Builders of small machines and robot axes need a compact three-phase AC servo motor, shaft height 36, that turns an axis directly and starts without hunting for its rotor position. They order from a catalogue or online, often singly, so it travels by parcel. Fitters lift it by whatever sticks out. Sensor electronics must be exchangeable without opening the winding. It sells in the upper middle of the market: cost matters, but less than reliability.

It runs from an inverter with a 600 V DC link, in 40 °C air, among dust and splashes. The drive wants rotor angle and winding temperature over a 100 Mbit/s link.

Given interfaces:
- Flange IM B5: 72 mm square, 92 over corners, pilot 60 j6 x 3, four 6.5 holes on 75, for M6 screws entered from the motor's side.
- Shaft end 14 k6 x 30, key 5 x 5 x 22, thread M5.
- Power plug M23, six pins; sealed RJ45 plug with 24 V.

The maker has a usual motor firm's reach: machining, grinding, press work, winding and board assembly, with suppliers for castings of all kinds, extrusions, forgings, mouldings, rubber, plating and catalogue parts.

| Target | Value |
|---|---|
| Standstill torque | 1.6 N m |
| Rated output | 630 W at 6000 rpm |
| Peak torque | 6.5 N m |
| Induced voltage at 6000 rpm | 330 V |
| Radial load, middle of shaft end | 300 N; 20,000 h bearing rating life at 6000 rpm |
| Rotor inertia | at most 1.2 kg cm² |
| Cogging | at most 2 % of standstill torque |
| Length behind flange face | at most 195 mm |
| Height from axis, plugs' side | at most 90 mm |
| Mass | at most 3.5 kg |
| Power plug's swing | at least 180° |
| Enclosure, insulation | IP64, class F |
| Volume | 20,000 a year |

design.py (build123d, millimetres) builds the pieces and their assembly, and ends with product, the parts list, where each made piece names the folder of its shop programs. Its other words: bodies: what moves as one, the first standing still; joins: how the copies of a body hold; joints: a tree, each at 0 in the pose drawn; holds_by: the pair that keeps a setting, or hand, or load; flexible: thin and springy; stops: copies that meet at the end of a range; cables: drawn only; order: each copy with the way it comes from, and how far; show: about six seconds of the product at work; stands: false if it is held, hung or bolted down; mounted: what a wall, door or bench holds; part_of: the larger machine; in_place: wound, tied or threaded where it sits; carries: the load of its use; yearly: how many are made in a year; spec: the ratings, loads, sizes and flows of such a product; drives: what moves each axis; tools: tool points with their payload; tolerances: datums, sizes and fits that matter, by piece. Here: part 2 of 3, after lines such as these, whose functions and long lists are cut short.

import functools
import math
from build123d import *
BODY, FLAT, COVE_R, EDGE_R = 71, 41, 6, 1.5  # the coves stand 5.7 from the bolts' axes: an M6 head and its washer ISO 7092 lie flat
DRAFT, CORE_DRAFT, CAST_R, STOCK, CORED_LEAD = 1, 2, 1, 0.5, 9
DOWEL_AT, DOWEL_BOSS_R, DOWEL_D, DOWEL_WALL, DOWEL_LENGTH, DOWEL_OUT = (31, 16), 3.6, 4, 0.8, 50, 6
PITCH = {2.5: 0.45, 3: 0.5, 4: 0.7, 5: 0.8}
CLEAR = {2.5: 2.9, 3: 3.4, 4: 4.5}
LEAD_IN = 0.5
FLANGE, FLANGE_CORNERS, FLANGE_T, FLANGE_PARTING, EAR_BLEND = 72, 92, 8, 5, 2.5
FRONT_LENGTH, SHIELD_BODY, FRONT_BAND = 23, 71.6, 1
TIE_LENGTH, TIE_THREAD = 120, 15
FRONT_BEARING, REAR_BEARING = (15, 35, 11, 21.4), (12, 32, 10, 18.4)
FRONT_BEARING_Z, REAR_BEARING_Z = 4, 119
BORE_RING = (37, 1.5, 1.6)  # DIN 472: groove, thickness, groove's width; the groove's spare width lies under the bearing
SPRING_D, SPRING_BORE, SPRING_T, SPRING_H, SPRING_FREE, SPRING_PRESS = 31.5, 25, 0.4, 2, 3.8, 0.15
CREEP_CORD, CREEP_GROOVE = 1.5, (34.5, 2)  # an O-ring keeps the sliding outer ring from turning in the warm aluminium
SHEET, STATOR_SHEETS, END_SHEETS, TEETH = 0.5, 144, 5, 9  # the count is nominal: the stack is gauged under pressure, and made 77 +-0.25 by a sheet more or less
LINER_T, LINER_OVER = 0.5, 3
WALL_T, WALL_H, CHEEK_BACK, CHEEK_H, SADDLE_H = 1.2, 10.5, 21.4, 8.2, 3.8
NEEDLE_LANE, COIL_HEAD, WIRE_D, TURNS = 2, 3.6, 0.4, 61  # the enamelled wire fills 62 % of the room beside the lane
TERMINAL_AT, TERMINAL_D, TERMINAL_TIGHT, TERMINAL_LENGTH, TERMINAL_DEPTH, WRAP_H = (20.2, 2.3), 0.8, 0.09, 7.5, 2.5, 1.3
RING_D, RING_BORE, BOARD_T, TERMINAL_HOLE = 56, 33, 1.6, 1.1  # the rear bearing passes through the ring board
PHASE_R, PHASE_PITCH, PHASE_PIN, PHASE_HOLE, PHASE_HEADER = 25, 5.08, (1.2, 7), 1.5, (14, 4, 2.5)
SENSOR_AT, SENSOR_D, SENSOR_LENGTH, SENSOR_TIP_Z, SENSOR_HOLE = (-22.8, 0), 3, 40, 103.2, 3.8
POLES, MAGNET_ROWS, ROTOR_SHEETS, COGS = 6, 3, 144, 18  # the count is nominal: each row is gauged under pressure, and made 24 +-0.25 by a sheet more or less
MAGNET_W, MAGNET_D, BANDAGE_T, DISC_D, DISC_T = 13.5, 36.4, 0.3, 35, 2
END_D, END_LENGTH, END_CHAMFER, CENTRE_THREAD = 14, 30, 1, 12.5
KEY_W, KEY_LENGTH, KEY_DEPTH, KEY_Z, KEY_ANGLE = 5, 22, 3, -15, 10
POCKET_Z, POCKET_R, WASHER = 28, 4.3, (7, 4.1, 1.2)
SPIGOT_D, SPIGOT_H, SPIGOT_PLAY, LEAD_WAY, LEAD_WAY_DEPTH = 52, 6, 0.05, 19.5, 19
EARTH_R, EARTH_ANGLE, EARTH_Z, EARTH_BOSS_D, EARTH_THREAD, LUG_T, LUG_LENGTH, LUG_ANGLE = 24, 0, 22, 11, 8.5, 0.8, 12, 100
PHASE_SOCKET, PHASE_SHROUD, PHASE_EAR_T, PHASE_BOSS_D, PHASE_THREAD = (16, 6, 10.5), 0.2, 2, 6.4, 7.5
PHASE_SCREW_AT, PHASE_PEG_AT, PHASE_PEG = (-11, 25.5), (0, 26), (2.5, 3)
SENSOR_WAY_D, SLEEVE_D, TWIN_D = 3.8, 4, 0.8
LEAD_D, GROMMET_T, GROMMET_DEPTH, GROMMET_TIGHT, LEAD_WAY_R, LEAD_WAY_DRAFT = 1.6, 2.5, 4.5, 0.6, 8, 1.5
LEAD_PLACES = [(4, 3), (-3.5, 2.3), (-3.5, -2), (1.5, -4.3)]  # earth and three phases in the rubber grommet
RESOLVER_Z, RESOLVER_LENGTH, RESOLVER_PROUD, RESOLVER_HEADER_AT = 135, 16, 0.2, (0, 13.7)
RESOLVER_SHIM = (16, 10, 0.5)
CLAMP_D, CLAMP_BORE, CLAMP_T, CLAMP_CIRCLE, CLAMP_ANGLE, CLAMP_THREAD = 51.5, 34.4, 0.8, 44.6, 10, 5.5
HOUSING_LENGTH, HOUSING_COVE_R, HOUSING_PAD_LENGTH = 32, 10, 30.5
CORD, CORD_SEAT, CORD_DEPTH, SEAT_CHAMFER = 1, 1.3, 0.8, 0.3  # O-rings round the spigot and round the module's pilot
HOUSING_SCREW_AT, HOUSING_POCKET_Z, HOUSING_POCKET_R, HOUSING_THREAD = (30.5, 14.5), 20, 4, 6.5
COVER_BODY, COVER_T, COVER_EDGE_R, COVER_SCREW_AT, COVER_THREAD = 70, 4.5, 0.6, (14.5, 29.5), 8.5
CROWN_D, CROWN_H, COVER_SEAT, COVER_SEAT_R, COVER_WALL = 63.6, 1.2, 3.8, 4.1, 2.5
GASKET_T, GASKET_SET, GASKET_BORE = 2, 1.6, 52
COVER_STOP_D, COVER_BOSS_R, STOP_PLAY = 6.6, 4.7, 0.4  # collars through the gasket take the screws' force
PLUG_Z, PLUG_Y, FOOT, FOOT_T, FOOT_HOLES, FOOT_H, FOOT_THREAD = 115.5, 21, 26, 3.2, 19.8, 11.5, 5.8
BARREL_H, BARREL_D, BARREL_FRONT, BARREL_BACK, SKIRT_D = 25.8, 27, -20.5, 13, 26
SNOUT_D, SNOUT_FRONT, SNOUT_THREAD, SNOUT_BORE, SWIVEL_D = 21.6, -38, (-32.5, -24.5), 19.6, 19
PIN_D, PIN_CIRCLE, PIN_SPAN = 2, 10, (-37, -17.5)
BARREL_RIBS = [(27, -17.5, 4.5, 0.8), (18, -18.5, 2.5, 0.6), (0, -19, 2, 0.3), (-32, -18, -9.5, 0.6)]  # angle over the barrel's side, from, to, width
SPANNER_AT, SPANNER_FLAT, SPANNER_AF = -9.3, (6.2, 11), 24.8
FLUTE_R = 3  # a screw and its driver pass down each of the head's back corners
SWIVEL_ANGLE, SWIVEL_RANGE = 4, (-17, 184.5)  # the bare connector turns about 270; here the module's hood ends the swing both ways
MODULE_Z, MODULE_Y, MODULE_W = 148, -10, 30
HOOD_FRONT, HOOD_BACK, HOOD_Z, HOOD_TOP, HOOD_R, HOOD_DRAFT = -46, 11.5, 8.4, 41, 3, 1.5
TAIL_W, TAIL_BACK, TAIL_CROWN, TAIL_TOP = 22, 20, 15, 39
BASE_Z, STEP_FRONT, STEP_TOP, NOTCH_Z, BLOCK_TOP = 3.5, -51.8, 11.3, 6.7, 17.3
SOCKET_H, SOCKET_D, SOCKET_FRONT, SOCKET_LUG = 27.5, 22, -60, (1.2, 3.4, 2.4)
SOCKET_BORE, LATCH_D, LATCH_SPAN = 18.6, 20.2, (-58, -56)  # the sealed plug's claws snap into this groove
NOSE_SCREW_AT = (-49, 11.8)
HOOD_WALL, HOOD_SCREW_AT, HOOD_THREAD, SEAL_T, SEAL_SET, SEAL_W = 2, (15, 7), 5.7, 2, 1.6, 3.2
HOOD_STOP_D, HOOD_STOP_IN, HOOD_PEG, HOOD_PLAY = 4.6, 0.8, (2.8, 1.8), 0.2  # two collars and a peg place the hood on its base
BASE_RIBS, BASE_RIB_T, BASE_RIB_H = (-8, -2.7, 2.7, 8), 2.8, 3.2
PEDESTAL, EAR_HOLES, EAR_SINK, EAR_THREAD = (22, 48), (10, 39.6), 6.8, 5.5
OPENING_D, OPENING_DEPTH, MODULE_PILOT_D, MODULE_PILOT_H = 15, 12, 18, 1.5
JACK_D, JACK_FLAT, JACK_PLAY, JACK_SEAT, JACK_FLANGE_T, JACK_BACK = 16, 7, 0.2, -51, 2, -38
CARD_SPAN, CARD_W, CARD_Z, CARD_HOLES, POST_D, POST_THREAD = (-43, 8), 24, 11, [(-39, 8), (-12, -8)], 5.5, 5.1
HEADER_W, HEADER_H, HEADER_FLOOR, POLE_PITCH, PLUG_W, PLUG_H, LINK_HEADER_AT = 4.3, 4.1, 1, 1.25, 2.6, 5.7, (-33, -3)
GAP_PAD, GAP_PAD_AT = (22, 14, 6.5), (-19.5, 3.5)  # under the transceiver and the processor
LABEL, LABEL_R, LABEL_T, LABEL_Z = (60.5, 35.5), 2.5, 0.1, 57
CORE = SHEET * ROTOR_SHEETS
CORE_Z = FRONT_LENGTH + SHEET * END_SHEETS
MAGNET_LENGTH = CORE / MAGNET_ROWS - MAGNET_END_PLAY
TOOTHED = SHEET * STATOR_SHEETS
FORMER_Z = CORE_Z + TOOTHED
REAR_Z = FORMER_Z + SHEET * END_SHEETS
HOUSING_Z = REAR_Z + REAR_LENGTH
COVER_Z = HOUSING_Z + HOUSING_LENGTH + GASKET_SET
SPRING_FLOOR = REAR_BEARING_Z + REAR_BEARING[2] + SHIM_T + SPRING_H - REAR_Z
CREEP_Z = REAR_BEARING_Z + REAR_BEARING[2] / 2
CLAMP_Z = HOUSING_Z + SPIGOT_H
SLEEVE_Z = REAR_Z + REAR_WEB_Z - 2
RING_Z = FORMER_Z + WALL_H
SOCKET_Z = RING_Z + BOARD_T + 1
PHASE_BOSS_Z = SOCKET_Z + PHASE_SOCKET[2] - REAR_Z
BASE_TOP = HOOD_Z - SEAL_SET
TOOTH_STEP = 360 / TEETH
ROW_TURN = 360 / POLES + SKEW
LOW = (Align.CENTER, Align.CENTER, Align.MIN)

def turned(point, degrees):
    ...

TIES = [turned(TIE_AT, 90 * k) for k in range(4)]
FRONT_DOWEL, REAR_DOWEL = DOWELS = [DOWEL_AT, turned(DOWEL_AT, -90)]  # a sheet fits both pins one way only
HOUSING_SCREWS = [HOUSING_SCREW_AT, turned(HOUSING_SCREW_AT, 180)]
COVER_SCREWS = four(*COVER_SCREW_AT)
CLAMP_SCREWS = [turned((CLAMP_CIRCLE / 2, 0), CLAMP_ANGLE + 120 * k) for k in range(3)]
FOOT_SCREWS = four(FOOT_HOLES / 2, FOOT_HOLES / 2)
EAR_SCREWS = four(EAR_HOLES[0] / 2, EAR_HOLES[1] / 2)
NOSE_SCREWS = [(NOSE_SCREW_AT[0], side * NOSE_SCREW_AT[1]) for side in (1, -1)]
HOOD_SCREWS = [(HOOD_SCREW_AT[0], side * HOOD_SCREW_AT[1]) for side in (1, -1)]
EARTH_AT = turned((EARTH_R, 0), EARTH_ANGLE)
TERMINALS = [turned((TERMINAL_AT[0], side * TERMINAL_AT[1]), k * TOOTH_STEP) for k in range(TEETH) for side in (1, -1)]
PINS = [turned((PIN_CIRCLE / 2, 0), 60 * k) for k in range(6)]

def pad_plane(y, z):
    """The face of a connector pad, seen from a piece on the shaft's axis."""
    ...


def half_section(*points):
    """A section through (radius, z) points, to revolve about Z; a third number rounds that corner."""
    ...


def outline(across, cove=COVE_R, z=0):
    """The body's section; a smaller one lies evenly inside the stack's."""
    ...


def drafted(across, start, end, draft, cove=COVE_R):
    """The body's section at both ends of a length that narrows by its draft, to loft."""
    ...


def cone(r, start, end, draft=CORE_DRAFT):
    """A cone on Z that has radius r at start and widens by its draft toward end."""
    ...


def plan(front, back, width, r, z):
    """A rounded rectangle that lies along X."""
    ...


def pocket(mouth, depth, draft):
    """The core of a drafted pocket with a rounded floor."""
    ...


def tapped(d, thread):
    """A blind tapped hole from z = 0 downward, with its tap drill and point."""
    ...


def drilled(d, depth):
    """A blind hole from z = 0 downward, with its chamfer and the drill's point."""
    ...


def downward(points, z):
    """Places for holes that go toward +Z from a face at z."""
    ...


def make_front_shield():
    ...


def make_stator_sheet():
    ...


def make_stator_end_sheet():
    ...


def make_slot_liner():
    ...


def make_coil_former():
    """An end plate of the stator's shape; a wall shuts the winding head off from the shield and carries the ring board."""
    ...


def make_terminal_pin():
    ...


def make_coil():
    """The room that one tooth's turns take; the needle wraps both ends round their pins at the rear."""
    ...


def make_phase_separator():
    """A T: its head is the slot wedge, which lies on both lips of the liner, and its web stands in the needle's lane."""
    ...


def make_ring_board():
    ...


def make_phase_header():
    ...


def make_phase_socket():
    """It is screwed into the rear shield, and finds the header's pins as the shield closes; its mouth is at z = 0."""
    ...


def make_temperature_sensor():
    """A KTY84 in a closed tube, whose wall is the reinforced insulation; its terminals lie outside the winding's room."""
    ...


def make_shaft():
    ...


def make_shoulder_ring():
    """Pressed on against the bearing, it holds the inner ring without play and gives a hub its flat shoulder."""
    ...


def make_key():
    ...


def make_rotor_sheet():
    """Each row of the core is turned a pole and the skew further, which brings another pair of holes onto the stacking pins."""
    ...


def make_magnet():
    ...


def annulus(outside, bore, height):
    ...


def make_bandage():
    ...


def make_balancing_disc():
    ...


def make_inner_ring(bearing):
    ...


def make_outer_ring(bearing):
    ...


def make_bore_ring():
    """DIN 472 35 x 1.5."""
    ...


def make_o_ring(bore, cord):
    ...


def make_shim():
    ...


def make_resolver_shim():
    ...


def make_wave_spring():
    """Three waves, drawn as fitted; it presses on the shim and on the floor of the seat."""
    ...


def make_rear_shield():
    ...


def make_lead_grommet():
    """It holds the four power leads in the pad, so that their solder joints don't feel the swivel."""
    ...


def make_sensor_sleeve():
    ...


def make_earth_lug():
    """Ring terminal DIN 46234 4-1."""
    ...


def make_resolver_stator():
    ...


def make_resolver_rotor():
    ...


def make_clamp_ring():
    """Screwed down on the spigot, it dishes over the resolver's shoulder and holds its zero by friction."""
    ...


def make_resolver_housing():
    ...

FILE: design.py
def make_cover_gasket():
    with BuildPart() as gasket:
        with BuildSketch():
            add(outline(COVER_BODY, HOUSING_COVE_R))
            Circle(GASKET_BORE / 2, mode=Mode.SUBTRACT)
            with Locations(*COVER_SCREWS):
                Circle((COVER_STOP_D + STOP_PLAY) / 2, mode=Mode.SUBTRACT)
        extrude(amount=GASKET_T)
    return gasket.part


def make_cover():
    with BuildPart() as cover:
        loft(drafted(COVER_BODY, 0, COVER_T, 4, HOUSING_COVE_R), ruled=True)
        fillet(cover.edges().group_by(Axis.Z)[-1], COVER_EDGE_R)
        with Locations((0, 0, COVER_T)):
            Cone(CROWN_D / 2, CROWN_D / 2 - 0.4, CROWN_H, align=LOW)
        hollow = COVER_T + CROWN_H - COVER_WALL
        revolve(half_section((0, 0), (GASKET_BORE / 2, 0), (GASKET_BORE / 2 - 1, hollow, CAST_R), (0, hollow)), Axis.Z, mode=Mode.SUBTRACT)
        with Locations(*COVER_SCREWS):
            add(cone(COVER_STOP_D / 2, -GASKET_SET, 0, 3))
            add(cone(CLEAR[4] / 2, -GASKET_SET, COVER_T, 3), mode=Mode.SUBTRACT)
            add(cone(COVER_SEAT_R, COVER_SEAT, COVER_T + CROWN_H, 5), mode=Mode.SUBTRACT)
    return cover.part


def make_connector_foot():
    neck = SKIRT_D / 2 - 0.8
    with BuildPart() as foot:
        with BuildSketch(Plane.XZ):
            with BuildLine():
                Polyline((neck, FOOT_H - 2.5), (neck, FOOT_H), (0, FOOT_H), (0, 0), (FOOT * 0.75, 0), (FOOT * 0.75, FOOT_T), (FOOT / 2 + 2.6, FOOT_T))
                RadiusArc((FOOT / 2 + 2.6, FOOT_T), (neck, FOOT_H - 2.5), -14)
            make_face()
        revolve(axis=Axis.Z)
        with BuildSketch(Plane.XY.offset(FOOT_T)):  # detent lugs
            with PolarLocations(neck - 0.5, 4, 27):
                Rectangle(2.4, 3)
        extrude(amount=FOOT_H - FOOT_T)
        with BuildSketch():
            RectangleRounded(FOOT, FOOT, 3)
        extrude(amount=FOOT_H, mode=Mode.INTERSECT)
        with Locations(*((*p, FOOT_H) for p in FOOT_SCREWS)):
            CounterBoreHole(1.6, 3, FOOT_H - FOOT_T)
        Cylinder(SWIVEL_D / 2, FOOT_H, align=LOW, mode=Mode.SUBTRACT)
    return foot.part


def make_connector_head():
    axis, r, snout = Plane.YZ.shift_origin((0, 0, BARREL_H)), BARREL_D / 2, SNOUT_D / 2
    with BuildPart() as head:
        with BuildSketch(axis.offset(BARREL_FRONT)):
            Circle(r)
        extrude(amount=BARREL_BACK - BARREL_FRONT)
        chamfer(head.edges().sort_by(Axis.X)[0], 1)
        with Locations((0, 0, FOOT_H + 0.1)):
            Cylinder(SKIRT_D / 2, BARREL_H - FOOT_H, align=LOW)
        with Locations((BARREL_BACK, 0, FOOT_H + 0.1)):  # flat back
            Box(6, 14, BARREL_H - FOOT_H, align=(Align.MAX, Align.CENTER, Align.MIN))
        with Locations((BARREL_FRONT + 1, 0, BARREL_H)):  # flat ridge
            Box(BARREL_BACK - BARREL_FRONT - 1, 6, r - 0.1, align=(Align.MIN, Align.CENTER, Align.MIN))
        for angle, start, end, width in BARREL_RIBS:
            with Locations(*(Pos(start, 0, BARREL_H) * Rot(side * (90 - angle), 0, 0) * Pos(0, 0, r) for side in (1, -1))):
                Box(end - start, width, 0.8 * width, align=(Align.MIN, Align.CENTER, Align.CENTER))
        with BuildSketch():  # the back corners are bevelled and fluted, over the foot's screws
            for side in (1, -1):
                Polygon((BARREL_BACK + 1, side * 7), (BARREL_BACK + 1, side * 15), (BARREL_BACK - 7, side * 15), align=None)
                SlotCenterPoint((FOOT_HOLES, side * FOOT_HOLES), (FOOT_HOLES / 2, side * FOOT_HOLES / 2), 2 * FLUTE_R)
        extrude(amount=2 * BARREL_H, dir=(0, 0, 1), mode=Mode.SUBTRACT)
        for side in (1, -1):
            with BuildSketch(Plane((SPANNER_AT, side * SPANNER_AF / 2, BARREL_H), x_dir=(1, 0, 0), z_dir=(0, side, 0))):
                RectangleRounded(*SPANNER_FLAT, 1.5)
            extrude(amount=2, mode=Mode.SUBTRACT)
        with BuildPart(mode=Mode.PRIVATE) as seam:  # where the lid meets the elbow
            with BuildSketch(Plane.XZ):
                with BuildLine():
                    Polyline((-14, FOOT_H + 1), (5, BARREL_H + 4), (8.2, BARREL_H + 4), (8.2, BARREL_H + 2.5), (BARREL_BACK + 1, BARREL_H + 4))
                    offset(amount=0.15)
                make_face()
            extrude(amount=BARREL_D, both=True)
            with BuildSketch(axis.offset(BARREL_FRONT)):
                Circle(r - 0.5)
            extrude(amount=BARREL_BACK - BARREL_FRONT - 0.5, mode=Mode.SUBTRACT)
            Cylinder(SKIRT_D / 2 - 0.5, BARREL_H, align=LOW, mode=Mode.SUBTRACT)
        add(seam.part, mode=Mode.SUBTRACT)
        crests = [p for k in range(int(SNOUT_THREAD[1] - SNOUT_THREAD[0])) for p in ((SNOUT_THREAD[0] + k + 0.1, snout), (SNOUT_THREAD[0] + k + 0.45, 11.5), (SNOUT_THREAD[0] + k + 0.65, 11.5), (SNOUT_THREAD[0] + k + 1, snout))]
        with BuildSketch(Plane.XZ.shift_origin((0, 0, BARREL_H))):  # snout with its M23 x 1 thread and a stop collar
            Polygon((SNOUT_FRONT, 0), (SNOUT_FRONT, snout - 0.3), (SNOUT_FRONT + 0.3, snout), *crests, (-23, snout), (-22.7, 11.5), (-21.7, 11.5), (-21.4, snout), (BARREL_FRONT, snout), (BARREL_FRONT, 0), align=None)
        revolve(axis=Axis((0, 0, BARREL_H), (1, 0, 0)))
        with Locations(*(Pos(sum(SNOUT_THREAD) / 2, 0, BARREL_H) * Rot(a, 0, 0) * Pos(0, 0, snout + 1.05) for a in (60, 180, 300))):  # quick-lock flats
            Box(SNOUT_THREAD[1] - SNOUT_THREAD[0] + 0.4, 9, 2, mode=Mode.SUBTRACT)
        with Locations((0, 0, FOOT_T)):
            Cylinder(SWIVEL_D / 2 - 0.05, FOOT_H, align=LOW)
        with BuildSketch(axis.offset(SNOUT_FRONT)):
            Circle(SNOUT_BORE / 2)
        extrude(amount=5 - SNOUT_FRONT, mode=Mode.SUBTRACT)
        Cylinder(SWIVEL_D / 2 - 1.2, BARREL_H, align=LOW, mode=Mode.SUBTRACT)
    return head.part


def make_connector_insert():
    with BuildPart() as insert:
        Cylinder(SNOUT_BORE / 2, 18, align=LOW)
        Cylinder(SNOUT_BORE / 2 - 0.9, 12, align=LOW, mode=Mode.SUBTRACT)
        with Locations((0, SNOUT_BORE / 2 - 1.2)):  # key
            Box(2, 1.4, 12, align=LOW)
        with Locations(*PINS):
            Cylinder(PIN_D / 2, 18, align=LOW, mode=Mode.SUBTRACT)
    return insert.part


def make_connector_pin():
    with BuildPart() as pin:
        Cylinder(PIN_D / 2, PIN_SPAN[1] - PIN_SPAN[0], align=LOW)
        fillet(pin.edges().sort_by(Axis.Z)[0], 0.8)
    return pin.part


def module_outline(z, front=HOOD_FRONT):
    with BuildSketch(Plane.XY.offset(z)) as section:
        add(plan(front, HOOD_BACK, MODULE_W, HOOD_R, 0))
        add(plan(0, TAIL_BACK, TAIL_W, HOOD_R, 0))
    return section.sketch


def notch_cores():
    """Corner notches for the heads of the module's front screws."""
    with BuildPart() as cores:
        with BuildSketch(Plane.XY.offset(NOTCH_Z)):
            with Locations(*((x - 1.2, y * 1.1) for x, y in NOSE_SCREWS)):
                RectangleRounded(8, 8, 2.4)
        extrude(amount=BASE_Z - NOTCH_Z - 1, taper=-3)
    return cores.part


@functools.cache
def base_casting():
    floor = BASE_Z + HOOD_WALL
    with BuildPart() as base:
        extrude(module_outline(BASE_Z, STEP_FRONT), BASE_TOP - BASE_Z, taper=CORE_DRAFT)
        extrude(plan(STEP_FRONT, HOOD_FRONT - 0.1, MODULE_W, 1, BASE_Z), STEP_TOP - BASE_Z, taper=HOOD_DRAFT)
        with BuildSketch(Plane.XY.offset(BASE_Z)):  # foot with two ears
            RectangleRounded(*PEDESTAL, 3)
        extrude(amount=-BASE_Z, taper=3)
        with BuildSketch(Plane.XY.offset(BASE_Z)):  # ribs under the overhang, against a knock on the socket
            with Locations(*((HOOD_FRONT + 1, y) for y in BASE_RIBS)):
                RectangleRounded(-HOOD_FRONT - PEDESTAL[0] / 2 + 2, BASE_RIB_T, 1, align=(Align.MIN, Align.CENTER))
        extrude(amount=-BASE_RIB_H, taper=3)
        with Locations(*HOOD_SCREWS):  # collars through the gasket
            add(cone(HOOD_STOP_D / 2, HOOD_Z + HOOD_STOP_IN, BASE_TOP - 0.5, 3))
        with Locations((NOSE_SCREW_AT[0], 0)):
            add(cone(HOOD_PEG[0] / 2 - 0.15, STEP_TOP + HOOD_PEG[1], STEP_TOP - 0.5, 4))
        Cone(MODULE_PILOT_D / 2 - 0.15, MODULE_PILOT_D / 2 - 0.3, MODULE_PILOT_H, rotation=(180, 0, 0), align=LOW)
        add(pocket(plan(HOOD_FRONT + SEAL_W, HOOD_BACK - SEAL_W, MODULE_W - 2 * SEAL_W, 2, BASE_TOP), floor - BASE_TOP, 5), mode=Mode.SUBTRACT)
        with Locations(*((*p, floor) for p in CARD_HOLES)):
            Cone(POST_D / 2 + 0.3, POST_D / 2, CARD_Z - floor, align=LOW)
        with Locations((0, 0, -MODULE_PILOT_H)):
            Cone(OPENING_D / 2, OPENING_D / 2 + 0.5, BASE_TOP + MODULE_PILOT_H, align=LOW, mode=Mode.SUBTRACT)
        add(notch_cores(), mode=Mode.SUBTRACT)
    return base.part


def make_module_base():
    with BuildPart() as base:
        add(base_casting())
        with Locations(*((*p, STEP_TOP) for p in NOSE_SCREWS + HOOD_SCREWS)):
            Hole(CLEAR[2.5] / 2)
        with Locations(*((*p, BASE_Z) for p in EAR_SCREWS)):
            CounterSinkHole(CLEAR[3] / 2, EAR_SINK / 2, BASE_Z, 90)
        with Locations(*((*p, CARD_Z) for p in CARD_HOLES)):
            add(tapped(2.5, POST_THREAD), mode=Mode.SUBTRACT)
    return base.part


def make_module_gasket():
    with BuildPart() as seal:
        with BuildSketch():
            add(module_outline(0))
            add(plan(HOOD_FRONT + SEAL_W, HOOD_BACK - SEAL_W, MODULE_W - 2 * SEAL_W, 2, 0), mode=Mode.SUBTRACT)
            with Locations(*HOOD_SCREWS):
                Circle((HOOD_STOP_D + STOP_PLAY) / 2, mode=Mode.SUBTRACT)
        extrude(amount=SEAL_T)
    return seal.part


def jack_section(play=0):
    """The jack's body with the flat that keys it, seen along the socket."""
    with BuildSketch() as section:
        Circle((JACK_D + play) / 2)
        with Locations((0, JACK_FLAT + play / 2)):
            Rectangle(JACK_D, JACK_D, align=(Align.CENTER, Align.MIN), mode=Mode.SUBTRACT)
    return section.sketch


def across_socket(x):
    """A plane through the socket's axis point at x; it faces the mouth, and its Y points away from the base."""
    return Plane((x, 0, SOCKET_H), x_dir=(0, -1, 0), z_dir=(-1, 0, 0))


def socket_core():
    """The cored hole of the socket"""
    inside = HOOD_FRONT + HOOD_WALL + 1
    with BuildPart() as core:
        with BuildSketch(across_socket(inside)):
            add(jack_section(JACK_PLAY / 2))
        extrude(amount=inside - JACK_SEAT + STOCK, taper=-1.5)
        with Locations(across_socket(JACK_SEAT - STOCK)):
            add(cone(SOCKET_BORE / 2 - 0.7, 0, JACK_SEAT - SOCKET_FRONT))
    return core.part


def tail_room():
    """The hollow between the hood's two rear screws"""
    with BuildPart() as core:
        loft([plan(0, TAIL_BACK - 2.5, 6.5, 1.5, HOOD_Z), plan(0, TAIL_CROWN - 1.5, 4.5, 1.5, TAIL_TOP - HOOD_WALL)], ruled=True)
    return core.part


@functools.cache
def hood_casting():
    height = HOOD_TOP - HOOD_Z
    with BuildPart() as hood:
        extrude(plan(HOOD_FRONT, HOOD_BACK, MODULE_W, HOOD_R, HOOD_Z), height, taper=HOOD_DRAFT)
        fillet(hood.edges().group_by(Axis.Z)[-1], 1.8)
        with BuildPart(mode=Mode.PRIVATE) as tail:  # the narrower, crowned back
            with BuildSketch(Plane.XZ):
                with BuildLine():
                    Polyline((TAIL_CROWN, TAIL_TOP), (0, TAIL_TOP), (0, HOOD_Z), (TAIL_BACK, HOOD_Z))
                    RadiusArc((TAIL_BACK, HOOD_Z), (TAIL_CROWN, TAIL_TOP), -130)
                make_face()
            extrude(amount=TAIL_W, both=True)
            extrude(plan(-5, TAIL_BACK + 5, TAIL_W, HOOD_R, HOOD_Z), height, taper=HOOD_DRAFT, mode=Mode.INTERSECT)
            fillet([e for e in tail.edges() if e.center().X > 5 and e.center().Z > HOOD_Z + 1], 1.5)
        add(tail.part)
        with BuildSketch(across_socket(HOOD_FRONT + HOOD_R)) as block:  # the block that the front screws go into
            with Locations((0, STEP_TOP - SOCKET_H - 0.4)):
                Rectangle(MODULE_W - 0.6, BLOCK_TOP - STEP_TOP + 0.5, align=(Align.CENTER, Align.MIN))
            fillet(block.vertices().group_by(Axis.Y)[-1], 0.6)
        extrude(amount=HOOD_FRONT + HOOD_R - STEP_FRONT, taper=DRAFT)
        with BuildSketch(across_socket(HOOD_FRONT + 1)):  # web from the block up to the collar
            with Locations((0, STEP_TOP - SOCKET_H + 1)):
                RectangleRounded(SOCKET_D - 3.5, SOCKET_H - STEP_TOP - 3, 0.6, align=(Align.CENTER, Align.MIN))
        extrude(amount=HOOD_FRONT + 1 - STEP_FRONT, taper=CORE_DRAFT)
        with BuildSketch(across_socket(HOOD_FRONT + 1)):  # a lug on each side of the collar
            RectangleRounded(SOCKET_D + 2 * SOCKET_LUG[0], SOCKET_LUG[1], 0.6)
        extrude(amount=SOCKET_LUG[2] + 1, taper=3)
        with Locations(across_socket(HOOD_FRONT + 1)):
            add(cone(SOCKET_D / 2 - 0.05, HOOD_FRONT + 1 - SOCKET_FRONT, 0, DRAFT))
        add(pocket(plan(HOOD_FRONT + HOOD_WALL, HOOD_BACK - HOOD_WALL, MODULE_W - 2 * HOOD_WALL, 2.2, HOOD_Z), height - HOOD_WALL, HOOD_DRAFT), mode=Mode.SUBTRACT)
        add(tail_room(), mode=Mode.SUBTRACT)
        add(socket_core(), mode=Mode.SUBTRACT)
    return hood.part


def make_module_hood():
    """Hood and socket are one casting, screwed down at its nose and its tail."""
    bore, mouth = SOCKET_BORE / 2, JACK_SEAT - SOCKET_FRONT
    with BuildPart() as hood:
        add(hood_casting())
        with Locations((HOOD_FRONT - 0.05, 0, STEP_TOP)):  # the block's seat on the base
            Box(MODULE_W, MODULE_W, 1, align=(Align.MAX, Align.CENTER, Align.MAX), mode=Mode.SUBTRACT)
        with Locations(*((*p, HOOD_Z) for p in NOSE_SCREWS)):
            Cylinder(1.25, BLOCK_TOP - HOOD_Z + 1, align=LOW, mode=Mode.SUBTRACT)
        with Locations(*downward([(NOSE_SCREW_AT[0], 0)], STEP_TOP)):
            add(drilled(HOOD_PEG[0] + HOOD_PLAY, HOOD_PEG[1] + 0.5), mode=Mode.SUBTRACT)
        with Locations(*downward(HOOD_SCREWS, HOOD_Z + HOOD_STOP_IN)):
            add(tapped(2.5, HOOD_THREAD), mode=Mode.SUBTRACT)
            Cylinder((HOOD_STOP_D + HOOD_PLAY) / 2, HOOD_STOP_IN, align=LOW, mode=Mode.SUBTRACT)
        with BuildPart(mode=Mode.PRIVATE) as socket:  # the jack's seat, the plug's bore and its latch groove
            near, far = (JACK_SEAT - x for x in LATCH_SPAN)
            revolve(half_section((0, 0), (bore, 0), (bore, far), (LATCH_D / 2, far), (LATCH_D / 2, near), (bore, near), (bore, mouth - LEAD_IN), (bore + LEAD_IN, mouth), (0, mouth)), Axis.Z)
        with Locations(across_socket(JACK_SEAT)):
            add(socket.part, mode=Mode.SUBTRACT)
    return hood.part


def make_jack():
    """RJ45 insert, IEC 60603-7, with two supply contacts; its flange lies on z = 0, and a plug pushes it onto that seat."""
    with BuildPart() as jack:
        Cylinder((SOCKET_BORE - JACK_PLAY) / 2, JACK_FLANGE_T, align=LOW)
        extrude(jack_section(), JACK_SEAT - JACK_BACK)
        with BuildSketch(Plane.XY.offset(JACK_FLANGE_T)):
            with Locations((0, 0.8)):
                Rectangle(11.9, 6.9)
            with Locations((0, -3.3)):
                Rectangle(6.2, 1.6)
            with Locations((0, -4.7)):
                Rectangle(4.1, 1.6)
        extrude(amount=-12, mode=Mode.SUBTRACT)
    return jack.part


def make_module_board():
    with BuildPart() as board:
        with BuildSketch():
            add(plan(*CARD_SPAN, CARD_W, 2, 0))
            with Locations(*CARD_HOLES):
                Circle(1.35, mode=Mode.SUBTRACT)
        extrude(amount=BOARD_T)
    return board.part


def make_gap_pad():
    """Squeezed between the board and the base's floor, it leads the board's heat into the casting."""
    with BuildPart() as pad:
        Box(*GAP_PAD)
    return pad.part


def plug_section(poles, play=0):
    with BuildSketch() as section:
        Rectangle(PLUG_W, poles * POLE_PITCH + 1.4)
        with Locations((PLUG_W / 2, 0)):  # key
            Rectangle(1.1 + play, poles / 2 + play)
    return section.sketch


def make_header(poles):
    with BuildPart() as header:
        Box(HEADER_W, poles * POLE_PITCH + 3.3, HEADER_H, align=LOW)
        with BuildSketch(Plane.XY.offset(HEADER_FLOOR)):
            add(plug_section(poles, 0.1))
        extrude(amount=HEADER_H, mode=Mode.SUBTRACT)
    return header.part


def make_plug(poles):
    with BuildPart() as plug:
        extrude(plug_section(poles), PLUG_H)
        chamfer(plug.edges().group_by(Axis.Z)[0], 0.2)
    return plug.part


def make_rating_label():
    with BuildPart() as label:
        with BuildSketch():
            RectangleRounded(*LABEL, LABEL_R)
        extrude(amount=LABEL_T)
    return label.part


def make_screw(kind, d, length):
    """Origin under the head, shank toward -Z; a countersunk screw has it on top."""
    head, high = {("cap", 4): (7, 4), ("pan", 2.5): (5, 2.1), ("pan", 3): (5.6, 2.4), ("pan", 4): (8, 3.1), ("sunk", 3): (6.72, 1.86)}[kind, d]
    r, tip = d / 2, 0.12 * d
    crown = {"cap": [(r, 0), (head / 2, 0), (head / 2, high - 0.4), (head / 2 - 0.4, high), (0, high)], "pan": [(r, 0), (head / 2, 0), (head / 2, high), (0, high)], "sunk": [(r, -high), (head / 2, 0), (0, 0)]}[kind]
    top = crown[-1][1]
    with BuildPart() as screw:
        revolve(half_section((0, -length), (r - tip, -length), (r, tip - length), *crown), Axis.Z)
        if kind == "pan":
            fillet(screw.edges().filter_by(GeomType.CIRCLE).sort_by(Axis.Z)[-1], 0.55 * high)
        with BuildSketch(Plane.XY.offset(top)):
            if kind == "pan":
                Rectangle(d, d / 4)
                Rectangle(d / 4, d)
            else:
                RegularPolygon((d - 1) / 2, 6, major_radius=False)
        extrude(amount=-0.55 * high, mode=Mode.SUBTRACT)
    return screw.part


def make_lock_washer():
    return annulus(*WASHER)

def make_dowel():
    """A slotted spring pin as it sits in its hole; free, it is 4.4 to 4.6 across, so it bites the bare punched edge of every sheet that it passes."""
    with BuildPart() as dowel:
        Cylinder(DOWEL_D / 2, DOWEL_LENGTH, align=LOW)
        chamfer(dowel.edges().filter_by(GeomType.CIRCLE), 0.4)
        with BuildSketch():
            Circle(DOWEL_D / 2 - DOWEL_WALL)
            Rectangle(DOWEL_D, 0.3, align=(Align.MIN, Align.CENTER))
        extrude(amount=DOWEL_LENGTH, mode=Mode.SUBTRACT)
    return dowel.part


# Frames: the motor's axis, the rotor as it stands, the connector's pad and the module's pad
AXIS_H = FLANGE / 2
MOTOR = Location(Plane((0, 0, AXIS_H), x_dir=(0, 1, 0), z_dir=(1, 0, 0)))
ROTOR = MOTOR * Rot(0, 0, KEY_ANGLE)
PLUG = MOTOR * Location(pad_plane(PLUG_Y, PLUG_Z))
SWIVEL = PLUG * Rot(0, 0, SWIVEL_ANGLE)
MODULE = MOTOR * Location(pad_plane(MODULE_Y, MODULE_Z))
OVER = Rot(180, 0, 0)
ALONG = Location(Plane.YZ)
EARTH = MOTOR * Pos(*EARTH_AT, REAR_Z + EARTH_Z) * Rot(0, 0, LUG_ANGLE) * OVER
RESOLVER_HEADER = MOTOR * Pos(*RESOLVER_HEADER_AT, RESOLVER_Z + RESOLVER_LENGTH) * Rot(0, 0, 90)
SENSOR_HEADER = MOTOR * Pos(*SENSOR_AT, SENSOR_TIP_Z + SENSOR_LENGTH)

if __name__ == "__main__":
    stator_sheet, end_sheet, rotor_sheet = make_stator_sheet(), make_stator_end_sheet(), make_rotor_sheet()
    liner, former, terminal, coil, separator = make_slot_liner(), make_coil_former(), make_terminal_pin(), make_coil(), make_phase_separator()
    magnet, disc, dowel, pin, header, plug = make_magnet(), make_balancing_disc(), make_dowel(), make_connector_pin(), make_header(8), make_plug(8)
    tie_screw, housing_screw, cover_screw = make_screw("cap", 4, TIE_LENGTH), make_screw("cap", 4, 25), make_screw("pan", 4, 12)
    foot_screw, clamp_screw, ear_screw = make_screw("pan", 3, 8), make_screw("pan", 3, 5), make_screw("sunk", 3, 8)
    hood_screw, board_screw, washer = make_screw("pan", 2.5, 10), make_screw("pan", 2.5, 6), make_lock_washer()
    slot_places = [MOTOR * Rot(0, 0, (k + 0.5) * TOOTH_STEP) * Pos(0, 0, CORE_Z - LINER_OVER) for k in range(TEETH)]
    rows = [ROTOR * Pos(0, 0, CORE_Z + row * CORE / MAGNET_ROWS) * Rot(0, 0, (row - 1) * ROW_TURN) for row in range(MAGNET_ROWS)]
    assembly = Compound(children=[
        MOTOR * make_front_shield(),  # Front shield-1
        *[MOTOR * Pos(0, 0, CORE_Z + k * SHEET) * stator_sheet for k in range(STATOR_SHEETS)],  # Stator sheet
        *[MOTOR * Pos(0, 0, z + k * SHEET) * end_sheet for z in (FRONT_LENGTH, FORMER_Z) for k in range(END_SHEETS)],  # Stator end sheet
        MOTOR * Pos(*FRONT_DOWEL, FRONT_LENGTH - DOWEL_OUT) * dowel,  # Dowel-1
        MOTOR * Pos(*REAR_DOWEL, REAR_Z + DOWEL_OUT - DOWEL_LENGTH) * dowel,  # Dowel-2
        *[place * liner for place in slot_places],  # Slot liner
        MOTOR * Pos(0, 0, CORE_Z) * OVER * former,  # Coil former-1
        MOTOR * Pos(0, 0, FORMER_Z) * former,  # Coil former-2
        *[MOTOR * Pos(*p, FORMER_Z + CHEEK_H - TERMINAL_DEPTH) * terminal for p in TERMINALS],  # Terminal pin
        *[MOTOR * Pos(0, 0, CORE_Z + TOOTHED / 2) * Rot(0, 0, k * TOOTH_STEP) * coil for k in range(TEETH)],  # Coil
        *[place * separator for place in slot_places],  # Phase separator
        MOTOR * Pos(0, 0, RING_Z) * make_ring_board(),  # Ring board-1
        MOTOR * Pos(0, PHASE_R, RING_Z + BOARD_T) * make_phase_header(),  # Phase header-1
        ROTOR * make_shaft(),  # Shaft-1
        ROTOR * Location(Plane((END_D / 2 - KEY_DEPTH, 0, KEY_Z), (0, 0, 1), (1, 0, 0))) * make_key(),  # Key-1
        *[row * Pos(0, 0, k * SHEET) * rotor_sheet for row in rows for k in range(ROTOR_SHEETS // MAGNET_ROWS)],  # Rotor sheet
        *[ROTOR * Pos(0, 0, z) * disc for z in (CORE_Z - DISC_T, CORE_Z + CORE)],  # Balancing disc
        *[row * Rot(0, 0, k * 360 / POLES) * magnet for row in rows for k in range(POLES)],  # Magnet
        ROTOR * Pos(0, 0, CORE_Z) * make_bandage(),  # Bandage-1
        ROTOR * Pos(0, 0, FRONT_BEARING_Z) * make_inner_ring(FRONT_BEARING),  # Front bearing inner-1
        MOTOR * Pos(0, 0, FRONT_BEARING_Z) * make_outer_ring(FRONT_BEARING),  # Front bearing outer-1
        MOTOR * Pos(0, 0, FRONT_BEARING_Z - BORE_RING[1]) * make_bore_ring(),  # Bore circlip-1
        ROTOR * make_shoulder_ring(),  # Shoulder ring-1
        ROTOR * Pos(0, 0, REAR_BEARING_Z) * make_inner_ring(REAR_BEARING),  # Rear bearing inner-1
        MOTOR * Pos(0, 0, REAR_BEARING_Z) * make_outer_ring(REAR_BEARING),  # Rear bearing outer-1
        MOTOR * Pos(0, 0, REAR_BEARING_Z + REAR_BEARING[2]) * make_shim(),  # Shim-1
        MOTOR * Pos(0, 0, REAR_Z + SPRING_FLOOR - SPRING_H) * make_wave_spring(),  # Wave spring-1
        MOTOR * Pos(0, 0, CREEP_Z) * make_o_ring(REAR_BEARING[1], CREEP_CORD),  # Bearing O-ring-1
        MOTOR * Pos(0, 0, REAR_Z) * make_rear_shield(),  # Rear shield-1
        *[MOTOR * Pos(*p, REAR_Z + POCKET_Z) * washer for p in TIES],  # Lock washer
        *[MOTOR * Pos(*p, REAR_Z + POCKET_Z + WASHER[2]) * tie_screw for p in TIES],  # Tie screw
        EARTH * make_earth_lug(),  # Earth lug-1
        EARTH * Pos(0, 0, LUG_T) * washer,  # Lock washer-5
        EARTH * Pos(0, 0, LUG_T + WASHER[2]) * make_screw("pan", 4, 8),  # Earth screw-1
        PLUG * Pos(0, 0, -GROMMET_DEPTH) * make_lead_grommet(),  # Lead grommet-1
        MOTOR * Pos(0, PHASE_R, SOCKET_Z) * make_phase_socket(),  # Phase socket-1
        MOTOR * Pos(*PHASE_SCREW_AT, REAR_Z + PHASE_BOSS_Z - PHASE_EAR_T) * OVER * foot_screw,  # Socket screw-1
        MOTOR * Pos(*SENSOR_AT, SLEEVE_Z) * make_sensor_sleeve(),  # Sensor sleeve-1
        MOTOR * Pos(*SENSOR_AT, SENSOR_TIP_Z) * make_temperature_sensor(),  # Temperature sensor-1
        SENSOR_HEADER * Pos(0, 0, HEADER_FLOOR) * make_plug(2),  # Sensor plug-1
        PLUG * make_connector_foot(),  # Connector foot-1
        *[PLUG * Pos(*p, FOOT_T) * foot_screw for p in FOOT_SCREWS],  # Connector screw
        SWIVEL * make_connector_head(),  # Connector head-1
        SWIVEL * Pos(SNOUT_FRONT + 0.2, 0, BARREL_H) * ALONG * make_connector_insert(),  # Connector insert-1
        *[SWIVEL * Pos(PIN_SPAN[0], 0, BARREL_H) * ALONG * Pos(*p) * pin for p in PINS],  # Connector pin
        ROTOR * Pos(0, 0, RESOLVER_Z - RESOLVER_SHIM[2]) * make_resolver_shim(),  # Resolver shim-1
        ROTOR * Pos(0, 0, RESOLVER_Z) * make_resolver_rotor(),  # Resolver rotor-1
        MOTOR * Pos(0, 0, RESOLVER_Z) * make_resolver_stator(),  # Resolver stator-1
        RESOLVER_HEADER * Pos(0, 0, HEADER_FLOOR) * make_plug(6),  # Resolver plug-1
        MOTOR * Pos(0, 0, CLAMP_Z) * make_clamp_ring(),  # Clamp ring-1
        *[MOTOR * Pos(*p, CLAMP_Z + CLAMP_T) * clamp_screw for p in CLAMP_SCREWS],  # Clamp screw
        MOTOR * Pos(0, 0, HOUSING_Z + CORD_DEPTH / 2) * make_o_ring(SPIGOT_D, CORD),  # Housing O-ring-1
        MOTOR * Pos(0, 0, HOUSING_Z) * make_resolver_housing(),  # Resolver housing-1
        *[MOTOR * Pos(*p, HOUSING_Z + HOUSING_POCKET_Z) * housing_screw for p in HOUSING_SCREWS],  # Housing screw
        MOTOR * Pos(0, 0, (HOUSING_Z + HOUSING_LENGTH + COVER_Z - GASKET_T) / 2) * make_cover_gasket(),  # Cover gasket-1
        MOTOR * Pos(0, 0, COVER_Z) * make_cover(),  # Cover-1
        *[MOTOR * Pos(*p, COVER_Z + COVER_SEAT) * cover_screw for p in COVER_SCREWS],  # Cover screw
        MODULE * Pos(0, 0, -CORD_DEPTH / 2) * make_o_ring(MODULE_PILOT_D, CORD),  # Module O-ring-1
        MODULE * make_module_base(),  # Module base-1
        *[MODULE * Pos(*p, BASE_Z) * ear_screw for p in EAR_SCREWS],  # Module screw
        MODULE * Pos(*GAP_PAD_AT, (BASE_Z + HOOD_WALL + CARD_Z) / 2) * make_gap_pad(),  # Gap pad-1
        MODULE * Pos(0, 0, CARD_Z) * make_module_board(),  # Module board-1
        *[MODULE * Pos(*p, CARD_Z + BOARD_T) * board_screw for p in CARD_HOLES],  # Board screw
        MODULE * Pos(0, 0, CARD_Z) * OVER * header,  # Header-1
        MODULE * Pos(*LINK_HEADER_AT, CARD_Z + BOARD_T) * header,  # Header-2
        MODULE * Pos(0, 0, CARD_Z - HEADER_FLOOR) * OVER * plug,  # Plug-1
        MODULE * Pos(*LINK_HEADER_AT, CARD_Z + BOARD_T + HEADER_FLOOR) * plug,  # Plug-2
        MODULE * Pos(0, 0, (BASE_TOP + HOOD_Z - SEAL_T) / 2) * make_module_gasket(),  # Module gasket-1
        MODULE * make_module_hood(),  # Module hood-1
        MODULE * Location(across_socket(JACK_SEAT)) * make_jack(),  # Signal jack-1
        *[MODULE * Pos(*p, z) * OVER * hood_screw for places, z in ((NOSE_SCREWS, NOTCH_Z), (HOOD_SCREWS, BASE_Z)) for p in places],  # Hood screw
        Pos(LABEL_Z, 0, AXIS_H + BODY / 2) * make_rating_label(),  # Rating label-1
    ])


def copies(name, count):
    return [f"{name}-{k + 1}" for k in range(count)]


def made(folder, material, finish):
    return {"folder": folder, "material": material, "finish": finish}


def bought(name, material, finish, grams):
    return {"bought": name, "material": material, "finish": finish, "grams": grams}


def spot(frame, *point):
    return list((frame * Pos(*point)).position)


CAST, IRON = "aluminium A380", "electrical steel M400-50A"
CONNECTOR = "angled rotatable power connector M23, size 1, 6 pins, 630 V 28 A, IP67, with foot seal and friction ring"
RESOLVER = "frameless resolver size 15, 3 pole pairs, 7 V 10 kHz, 20000 rpm, 155 C"
SEALED_BEARING = "deep groove ball bearing 6202-2RS C3, FKM lips, polyurea grease for life, 160 C"
SHIELDED_BEARING = "deep groove ball bearing 6201-2Z C3, polyurea grease for life, 160 C"
SIGNAL_PLUGS = f"at {POLE_PITCH}, PicoBlade pattern, gold-plated contacts, 125 V 1 A, 125 C"
TOOTH_SHEETS, ENDS, ROTOR_STACK = copies("Stator sheet", STATOR_SHEETS), copies("Stator end sheet", 2 * END_SHEETS), copies("Rotor sheet", ROTOR_SHEETS)
STATOR_STACK, PINNED = [*ENDS[:END_SHEETS], *TOOTH_SHEETS, *ENDS[END_SHEETS:]], round((DOWEL_LENGTH - DOWEL_OUT) / SHEET)
MAGNETS, COILS, LINERS, SEPARATORS = copies("Magnet", POLES * MAGNET_ROWS), copies("Coil", TEETH), copies("Slot liner", TEETH), copies("Phase separator", TEETH)
DISCS, TERMINAL_PINS = copies("Balancing disc", 2), copies("Terminal pin", len(TERMINALS))
HEAD = ["Connector head-1", "Connector insert-1", *copies("Connector pin", len(PINS))]
FRONT, BACK, UP, DOWN = [-1, 0, 0], [1, 0, 0], [0, 1, 0], [0, -1, 0]


def put(names, way, travel):
    return {"put": [names] if isinstance(names, str) else names, "from": way, "travel": travel}


def outward(degrees):
    return [0, *turned((1, 0), degrees)]


def along(body, frame, point, way):
    """A cable's point and direction, given in a frame."""
    return [body, spot(frame, *point), list((frame * Pos(*way)).position - frame.position)]


def on_motor(x, y, z, way):
    return along("stator", MOTOR, (x, y, z), way)


def to_pin(pin, way):
    """A power lead from the pad through the foot to the back of its pin; the wide bend has the slack to twist with the head."""
    y, z = PINS[pin]
    return [along("stator", PLUG, (*way, -5), (0, 0, 1)), along("stator", PLUG, (*way, FOOT_T), (0, 0, 1)),
            along("connector", SWIVEL, (way[0], y, FOOT_H + 2), (0, 0, 1)), along("connector", SWIVEL, (-11, y, BARREL_H + z), (-1, 0, 0)),
            along("connector", SWIVEL, (PIN_SPAN[1], y, BARREL_H + z), (-1, 0, 0))]


def phase_lead(k):
    """From the side of the phase socket, inside the tie screw's boss, toward the grommet."""
    aside, z = 2 * (k - 1), SOCKET_Z + PHASE_SOCKET[2] / 2
    return [on_motor(PHASE_SOCKET[0] / 2, PHASE_R + aside, z, (1, 0, 0)), on_motor(*PHASE_BENDS[k]), *to_pin(5 - k, LEAD_PLACES[k + 1])]


def sensor_lead(aside):
    """One core from the temperature sensor's plug round the resolver to the module's plug."""
    return [along("stator", SENSOR_HEADER, (0, aside, PLUG_TOP), (0, 0, 1)), *(on_motor(x, y + aside, z + 1.3 * aside, way) for x, y, z, way in SENSOR_LOOP),
            along("stator", MODULE, (0, 4 - aside, CARD_Z - PLUG_TOP), (0, 0, 1))]


PLUG_TOP = HEADER_FLOOR + PLUG_H
PHASE_BENDS = [(18, 19.3, 113.6, (1, -0.2, -0.25)), (18.5, 21.8, 114, (1, -0.05, -0.3)), (18, 23.7, 116.3, (1, 0, 0.05))]
# The module's leads hang into the housing, where fingers reach their plugs; a loop lets the hood be lifted off its base
SENSOR_LOOP = [(-17, -10, 159, (0.6, -1, 0)), (0, -19, 157, (1, -0.2, -0.3)), (15, -17.5, 151, (1, 0.3, -0.3)), (27, -14.3, 148, (1, 0.1, 0))]
RESOLVER_LOOP = [(7, 9, 166.5, (1, -0.7, 0)), (17, 0.5, 159.5, (0.5, -0.55, -0.9)), (26, -7.5, 149.5, (1, -0.35, -0.4))]
PIGTAIL_LOOP = [(-24, -5.5, 28.5, (1, -0.2, 0)), (-7, -8, 29, (1, 0, 0)), (1, 0, 29, (0, 1, 0)), (-7, 8, 29, (-1, 0, 0)), (JACK_BACK, 2, SOCKET_H, (-1, 0, 0))]

product = {
    "name": "AC servo motor, shaft height 36, with resolver and sensor module",
    "yearly": 20000,
    "pieces": {
        "Front shield": made("front_shield", CAST, "aluminium"),
        "Rear shield": made("rear_shield", CAST, "aluminium"),
        "Resolver housing": made("resolver_housing", CAST, "aluminium"),
        "Cover": made("cover", CAST, "aluminium"),
        "Stator sheet": made("stator_sheet", IRON, "#75675a paint"),
        "Stator end sheet": made("stator_end_sheet", IRON, "#75675a paint"),
        "Rotor sheet": made("rotor_sheet", IRON, "steel"),
        "Slot liner": made("slot_liner", "PPSU", "#e3c98f plastic"),
        "Phase separator": made("phase_separator", "PPSU", "#e3c98f plastic"),
        "Coil former": made("coil_former", "PPS-GF40", "#b79b6b plastic"),
        "Ring board": made("ring_board", "FR4", "green plastic"),
        "Shaft": made("shaft", "steel C45", "steel"),
        "Shoulder ring": made("shoulder_ring", "steel C45", "steel"),
        "Balancing disc": made("balancing_disc", "brass C260", "brass"),
        "Clamp ring": {**made("clamp_ring", "spring steel", "steel"), "flexible": True},
        "Cover gasket": made("cover_gasket", "rubber FKM", "black rubber"),
        "Lead grommet": made("lead_grommet", "silicone", "#a8452c rubber"),
        "Module base": made("module_base", CAST, "aluminium"),
        "Module hood": made("module_hood", CAST, "aluminium"),
        "Module gasket": made("module_gasket", "rubber FKM", "black rubber"),
        "Module board": made("module_board", "FR4", "green plastic"),
        "Rating label": made("rating_label", "PET", "white plastic"),
        "Coil": bought(f"enamelled copper wire {WIRE_D}, grade 2, 200 C: 11.5 m wound in {TURNS} turns", "copper", "copper", 13),
        "Terminal pin": bought(f"tinned terminal pin {TERMINAL_D} x {TERMINAL_LENGTH} with a knurled foot", "phosphor bronze", "tin", 0.03),
        "Phase header": bought("keyed pin header, 3 poles at 5.08, 630 V 12 A, 180 C", "PPS-GF40", "black plastic", 0.6),
        "Phase socket": bought("blind-mate socket with screw ear and crimp contacts, 3 poles at 5.08, 630 V 12 A, 180 C", "PPS-GF40", "black plastic", 1.8),
        "Magnet": bought(f"NdFeB N42UH loaf magnet {MAGNET_W} x {MAGNET_LENGTH:g} x 3.2, length +0/-0.1, nickel-plated", "NdFeB", "nickel", 6.6),
        "Bandage": bought("glass-fibre banding tape 10 x 0.15, resin-impregnated, 155 C: two layers", "glass fibre", "#d8cf9a plastic", 5),
        "Temperature sensor": bought(f"temperature probe KTY84-130, {SENSOR_D} x {SENSOR_LENGTH}, 200 C, reinforced insulation EN 61800-5-1, with 2-pole header", "PTFE", "white plastic", 0.8),
        "Key": bought("parallel key DIN 6885 A 5x5x22", "steel C45", "steel", 4),
        "Front bearing inner": {"bought": SEALED_BEARING, "material": "steel", "finish": "steel"},  # its lips close the shaft's way
        "Front bearing outer": {"bought": SEALED_BEARING, "material": "steel", "finish": "steel"},
        "Rear bearing inner": {"bought": SHIELDED_BEARING, "material": "steel", "finish": "steel"},  # it lies in the closed motor, where a rubbing lip would only heat it
        "Rear bearing outer": {"bought": SHIELDED_BEARING, "material": "steel", "finish": "steel"},
        "Bore circlip": {**bought("retaining ring DIN 472 35x1.5", "spring steel", "blackened steel", 3.5), "flexible": True},
        "Bearing O-ring": {"bought": f"ORING {REAR_BEARING[1]}x{CREEP_CORD}", "material": "rubber FKM"},
        "Housing O-ring": {"bought": f"ORING {SPIGOT_D}x{CORD}", "material": "rubber FKM"},
        "Module O-ring": {"bought": f"ORING {MODULE_PILOT_D}x{CORD}", "material": "rubber FKM"},
        # Both shims are picked in steps of 0.1 after gauging: one sets the spring's 2 mm, the other levels the resolver's rotor with its stator
        "Shim": bought("shim DIN 988 22x32x0.5", "steel", "steel", 1.6),
        "Resolver shim": bought("shim DIN 988 10x16x0.5", "steel", "steel", 0.5),
        "Wave spring": {**bought(f"wave spring washer {SPRING_BORE}x{SPRING_D}x{SPRING_T}, free height {SPRING_FREE}, 90 N at {SPRING_H}", "spring steel", "blackened steel", 0.9), "flexible": True},
        "Resolver stator": bought(RESOLVER, "steel", "steel", 60),
        "Resolver rotor": bought(RESOLVER, "steel", "copper", 30),
        "Connector foot": bought(CONNECTOR, "zinc", "nickel", 20),
        "Connector head": bought(CONNECTOR, "zinc", "nickel", 70),
        "Connector insert": bought(CONNECTOR, "PBT-GF30 V0", "#8a1418 plastic", 3),
        "Connector pin": bought(CONNECTOR, "brass", "gold", 0.5),
        "Earth lug": bought("ring terminal DIN 46234 4-1", "copper", "tin", 0.7),
        "Sensor sleeve": bought("silicone sleeve 3 x 0.5, cut to 11", "silicone", "#a8452c rubber", 0.07),
        "Signal jack": bought("RJ45 insert 16 mm, flanged and keyed, 8 data and 2 supply contacts, 24 V 2 A, with pigtail", "PBT-GF30 V0", "black plastic", 4),
        "Header": bought(f"header, upright, surface mount, 8 poles {SIGNAL_PLUGS}", "PPS-GF40", "#efe9d8 plastic", 0.3),
        "Plug": bought(f"plug, keyed, friction lock, 8 poles {SIGNAL_PLUGS}", "PBT", "white plastic", 0.2),
        "Resolver plug": bought(f"plug, keyed, friction lock, 6 poles {SIGNAL_PLUGS}", "PBT", "white plastic", 0.15),
        "Sensor plug": bought(f"plug, keyed, friction lock, 2 poles {SIGNAL_PLUGS}", "PBT", "white plastic", 0.07),
        "Gap pad": bought("soft thermal gap pad {} x {} x {}, insulating, 3 W/mK, 180 C, self-adhesive on one side".format(*GAP_PAD), "silicone", "grey rubber", 6),
        "Lock washer": bought("spring lock washer DIN 7980 4", "spring steel", "zinc steel", 0.2),
        "Tie screw": {**bought(f"long socket cap screw M4 x {TIE_LENGTH}, class 8.8, 20 of thread", "steel", "zinc steel", 12.6),
                      "threads": [{"male": True, "d": 4, "pitch": PITCH[4], "from": [0, 0, 20 - TIE_LENGTH], "to": [0, 0, -TIE_LENGTH]}]},
        "Dowel": bought(f"slotted spring pin ISO 8752 {DOWEL_D}x{DOWEL_LENGTH}", "spring steel", "blackened steel", 3),
        **{name: {"bought": size, "finish": "zinc steel"} for name, size in {
            "Housing screw": "ISO4762 M4x25", "Cover screw": "ISO7045 M4x12", "Earth screw": "ISO7045 M4x8", "Connector screw": "ISO7045 M3x8", "Socket screw": "ISO7045 M3x8",
            "Clamp screw": "ISO7045 M3x5", "Module screw": "ISO10642 M3x8", "Hood screw": "ISO7045 M2.5x10", "Board screw": "ISO7045 M2.5x6"}.items()},
    },
    "bodies": {
        "stator": ["Front shield-1"],
        "rotor": ["Shaft-1", "Key-1", *ROTOR_STACK, *DISCS, *MAGNETS, "Bandage-1", "Front bearing inner-1", "Rear bearing inner-1", "Shoulder ring-1", "Resolver shim-1", "Resolver rotor-1"],
        "connector": HEAD,
    },
    "joins": [
        # the sheets of stator and rotor are bonded by their varnish; impregnating resin sets the winding and its insulation
        *[[a, b, "glue"] for stack in (STATOR_STACK, ROTOR_STACK) for a, b in zip(stack[1:], stack)],
        *[[liner, TOOTH_SHEETS[-1], "glue"] for liner in LINERS],
        ["Coil former-1", TOOTH_SHEETS[0], "glue"], ["Coil former-2", TOOTH_SHEETS[-1], "glue"],
        *[[piece, liner, "glue"] for pieces in (COILS, SEPARATORS) for piece, liner in zip(pieces, LINERS)],
        *[join for k, pin in enumerate(TERMINAL_PINS) for join in ([pin, "Coil former-2", "press"], [pin, COILS[k // 2], "solder"], ["Ring board-1", pin, "solder"])],
        ["Ring board-1", "Coil former-2", "glue"], ["Phase header-1", "Ring board-1", "solder"],
        # the tie screws hold the shields; what lies between them and the stack is a flange sealant that parts again
        ["Front shield-1", STATOR_STACK[0], "glue"], ["Rear shield-1", STATOR_STACK[-1], "glue"],
        # each spring pin grips its shield and the nearer 88 sheets, so that the two overlap and no sheet is left without earth
        *[["Dowel-1", piece, "press"] for piece in ("Front shield-1", *STATOR_STACK[:PINNED])],
        *[["Dowel-2", piece, "press"] for piece in ("Rear shield-1", *STATOR_STACK[-PINNED:])],
        *[[piece, "Shaft-1", "press"] for piece in (*ROTOR_STACK, *DISCS, "Front bearing inner-1", "Rear bearing inner-1", "Shoulder ring-1")],
        ["Front bearing outer-1", "Front shield-1", "press"],  # with retaining compound, which holds it when the warm seat lets go
        ["Key-1", "Shaft-1", "press"],  # h9 in a P9 keyway, both drawn at their nominal width
        *[[magnet, ROTOR_STACK[(2 * (k // POLES) + 1) * ROTOR_SHEETS // (2 * MAGNET_ROWS)], "glue"] for k, magnet in enumerate(MAGNETS)],
        ["Bandage-1", MAGNETS[POLES], "glue"],
        ["Bore circlip-1", "Front shield-1", "snap"],
        ["Bearing O-ring-1", "Rear bearing outer-1", "press"],  # it only rubs: the outer ring still slides under the wave spring
        ["Lead grommet-1", "Rear shield-1", "press"], ["Sensor sleeve-1", "Rear shield-1", "press"],
        ["Temperature sensor-1", "Sensor sleeve-1", "press"],  # its tip lies between two coils, in a bead of heat-conducting paste
        ["Resolver rotor-1", "Shaft-1", "glue"],
        *[[f"Header-{k}", "Module board-1", "solder"] for k in (1, 2)],
        ["Gap pad-1", "Module base-1", "glue"],  # by its adhesive side
        # plugs are held by their contacts and a friction lock, and can be pulled
        *[[f"Plug-{k}", f"Header-{k}", "press"] for k in (1, 2)], ["Resolver plug-1", "Resolver stator-1", "press"], ["Sensor plug-1", "Temperature sensor-1", "press"],
        ["Phase socket-1", "Phase header-1", "press"],
        ["Signal jack-1", "Module hood-1", "glue"],
        ["Rating label-1", TOOTH_SHEETS[STATOR_SHEETS // 2], "glue"],
        # tie screws and earth screw have lock washers; all other screws have a locking patch, DIN 267-27
    ],
    "joints": [
        {"name": "shaft", "type": "hinge", "on": "stator", "moves": "rotor", "at": spot(MOTOR, 0, 0, 0), "axis": BACK},
        {"name": "swivel", "type": "hinge", "on": "stator", "moves": "connector", "at": spot(PLUG, 0, 0, FOOT_H), "axis": UP, "range": list(SWIVEL_RANGE), "holds_by": ["Connector head-1", "Connector foot-1"]},  # the unit's friction ring
    ],
    "stops": [{"joint": "swivel", "at": end, "between": ["Connector head-1", "Module hood-1"]} for end in SWIVEL_RANGE],
    # Direct drive. 183 turns a phase give 55 V per 1000 rpm, 1.6 N m at 1.9 A and 6.5 N m at 8 A; 4.7 ohms a phase; cogging 1 % of the stall torque; rotor 1 kg cm2
    "drives": [{"joint": "shaft", "by": ["Coil-1", "Magnet-1"], "rated": 1.0, "peak": 6.5, "speed": 36000, "brake": False}],
    "tools": [{"on": "Shaft-1", "at": spot(MOTOR, 0, 0, KEY_Z), "payload_kg": 30}],
    # Power: three phases from the inverter (600 V link; 1.9 A at standstill, 8 A peak) through three pins, 0.75 mm2 leads, phase socket and header to the
    #   ring board, which joins three coils in series for each phase, in star. The two brake pins are free.
    # Earth: its pin, a lead and the lug on the rear shield; from there the spring pins reach every sheet, and the tie screws the front shield.
    # Module: 24 V, 0.1 A and a 100 Mbit/s link from the drive through the signal jack, its pigtail and header 2; the board makes 3.3 V from it.
    # Resolver: excitation (7 V, 10 kHz, 50 mA), sine and cosine by a six-core lead; temperature sensor by a twin lead; each has its plug, and both run to plug 1.
    # There is no brake or fan. The fuses, the current limit and the stop circuit (safe torque off) are in the inverter.
    "cables": [
        *[{"d": LEAD_D, "finish": f"{colour} plastic", "through": phase_lead(k)} for k, colour in enumerate(("black", "brown", "grey"))],
        {"d": LEAD_D, "finish": "#9ab520 plastic", "through": [along("stator", EARTH, (LUG_LENGTH, 0, 1.7), (1, 0, 0)), on_motor(27.3, 18.1, 119.7, (1, 0, -0.05)), *to_pin(0, LEAD_PLACES[0])]},
        *[{"d": TWIN_D, "finish": f"{colour} plastic", "through": sensor_lead(side * 0.55 * TWIN_D)} for colour, side in (("red", 1), ("blue", -1))],
        {"d": 2.2, "finish": "grey plastic", "through": [
            along("stator", RESOLVER_HEADER, (0, 0, PLUG_TOP), (0, 0, 1)), *(on_motor(*point) for point in RESOLVER_LOOP),
            along("stator", MODULE, (0, -1.5, -4), (0, 0, 1)), along("stator", MODULE, (0, -1.5, CARD_Z - PLUG_TOP), (0, 0, 1))]},
        {"d": 2.2, "finish": "grey plastic", "through": [
            along("stator", MODULE, (*LINK_HEADER_AT, CARD_Z + BOARD_T + PLUG_TOP), (0, 0, 1)), *(along("stator", MODULE, point[:3], point[3]) for point in PIGTAIL_LOOP)]},
    ],
    "order": [
        *[put(sheet, BACK, 10) for sheet in STATOR_STACK],
        put("Dowel-1", FRONT, 50), put("Dowel-2", BACK, 50), put(LINERS, BACK, 85), put("Coil former-1", FRONT, 15),
        {"group": "former", "steps": [{"put": ["Coil former-2"]}, put(TERMINAL_PINS, BACK, 8)]}, put("@former", BACK, 15),
        {"put": COILS, "in_place": "wound"}, put(SEPARATORS, BACK, 95),
        {"group": "ring", "steps": [{"put": ["Ring board-1"]}, put("Phase header-1", BACK, 5)]}, put("@ring", BACK, 10),
        # the core is stacked on two pins, baked, and shrunk on whole; the rotor enters the stator with both bearings, on a guide mandrel
        {"group": "rotor", "steps": [
            {"put": ["Shaft-1"]}, put(DISCS[0], BACK, 135),
            {"group": "core", "steps": [put(sheet, BACK, 5) for sheet in ROTOR_STACK]}, put("@core", BACK, 135), put(DISCS[1], BACK, 60),
            *[put(magnet, outward(KEY_ANGLE + (k // POLES - 1) * ROW_TURN + k * 360 / POLES), 10) for k, magnet in enumerate(MAGNETS)],
            {"put": ["Bandage-1"], "in_place": "wound"}, put(["Rear bearing inner-1", "Rear bearing outer-1"], BACK, 40),
            {"group": "flange", "steps": [{"put": ["Front shield-1"]}, put(["Front bearing inner-1", "Front bearing outer-1"], FRONT, 20), put("Bore circlip-1", FRONT, 10)]},
            put("@flange", FRONT, 60), put("Shoulder ring-1", FRONT, 40)]},
        put("@rotor", FRONT, 145),
        # the rear shield is wired on the bench, and its socket plugs in as it closes
        {"group": "rear", "steps": [
            {"put": ["Rear shield-1"]}, put("Lead grommet-1", UP, 10), put("Sensor sleeve-1", BACK, 20),
            put("Connector foot-1", UP, 10), put(copies("Connector screw", 4), UP, 20), put(HEAD, UP, 15),
            put("Earth lug-1", FRONT, 30), put("Lock washer-5", FRONT, 30), put("Earth screw-1", FRONT, 35), put("Phase socket-1", FRONT, 30), put("Socket screw-1", FRONT, 35),
            put("Wave spring-1", FRONT, 40), put("Shim-1", FRONT, 40), put("Bearing O-ring-1", FRONT, 30)]},
        put("@rear", BACK, 60),
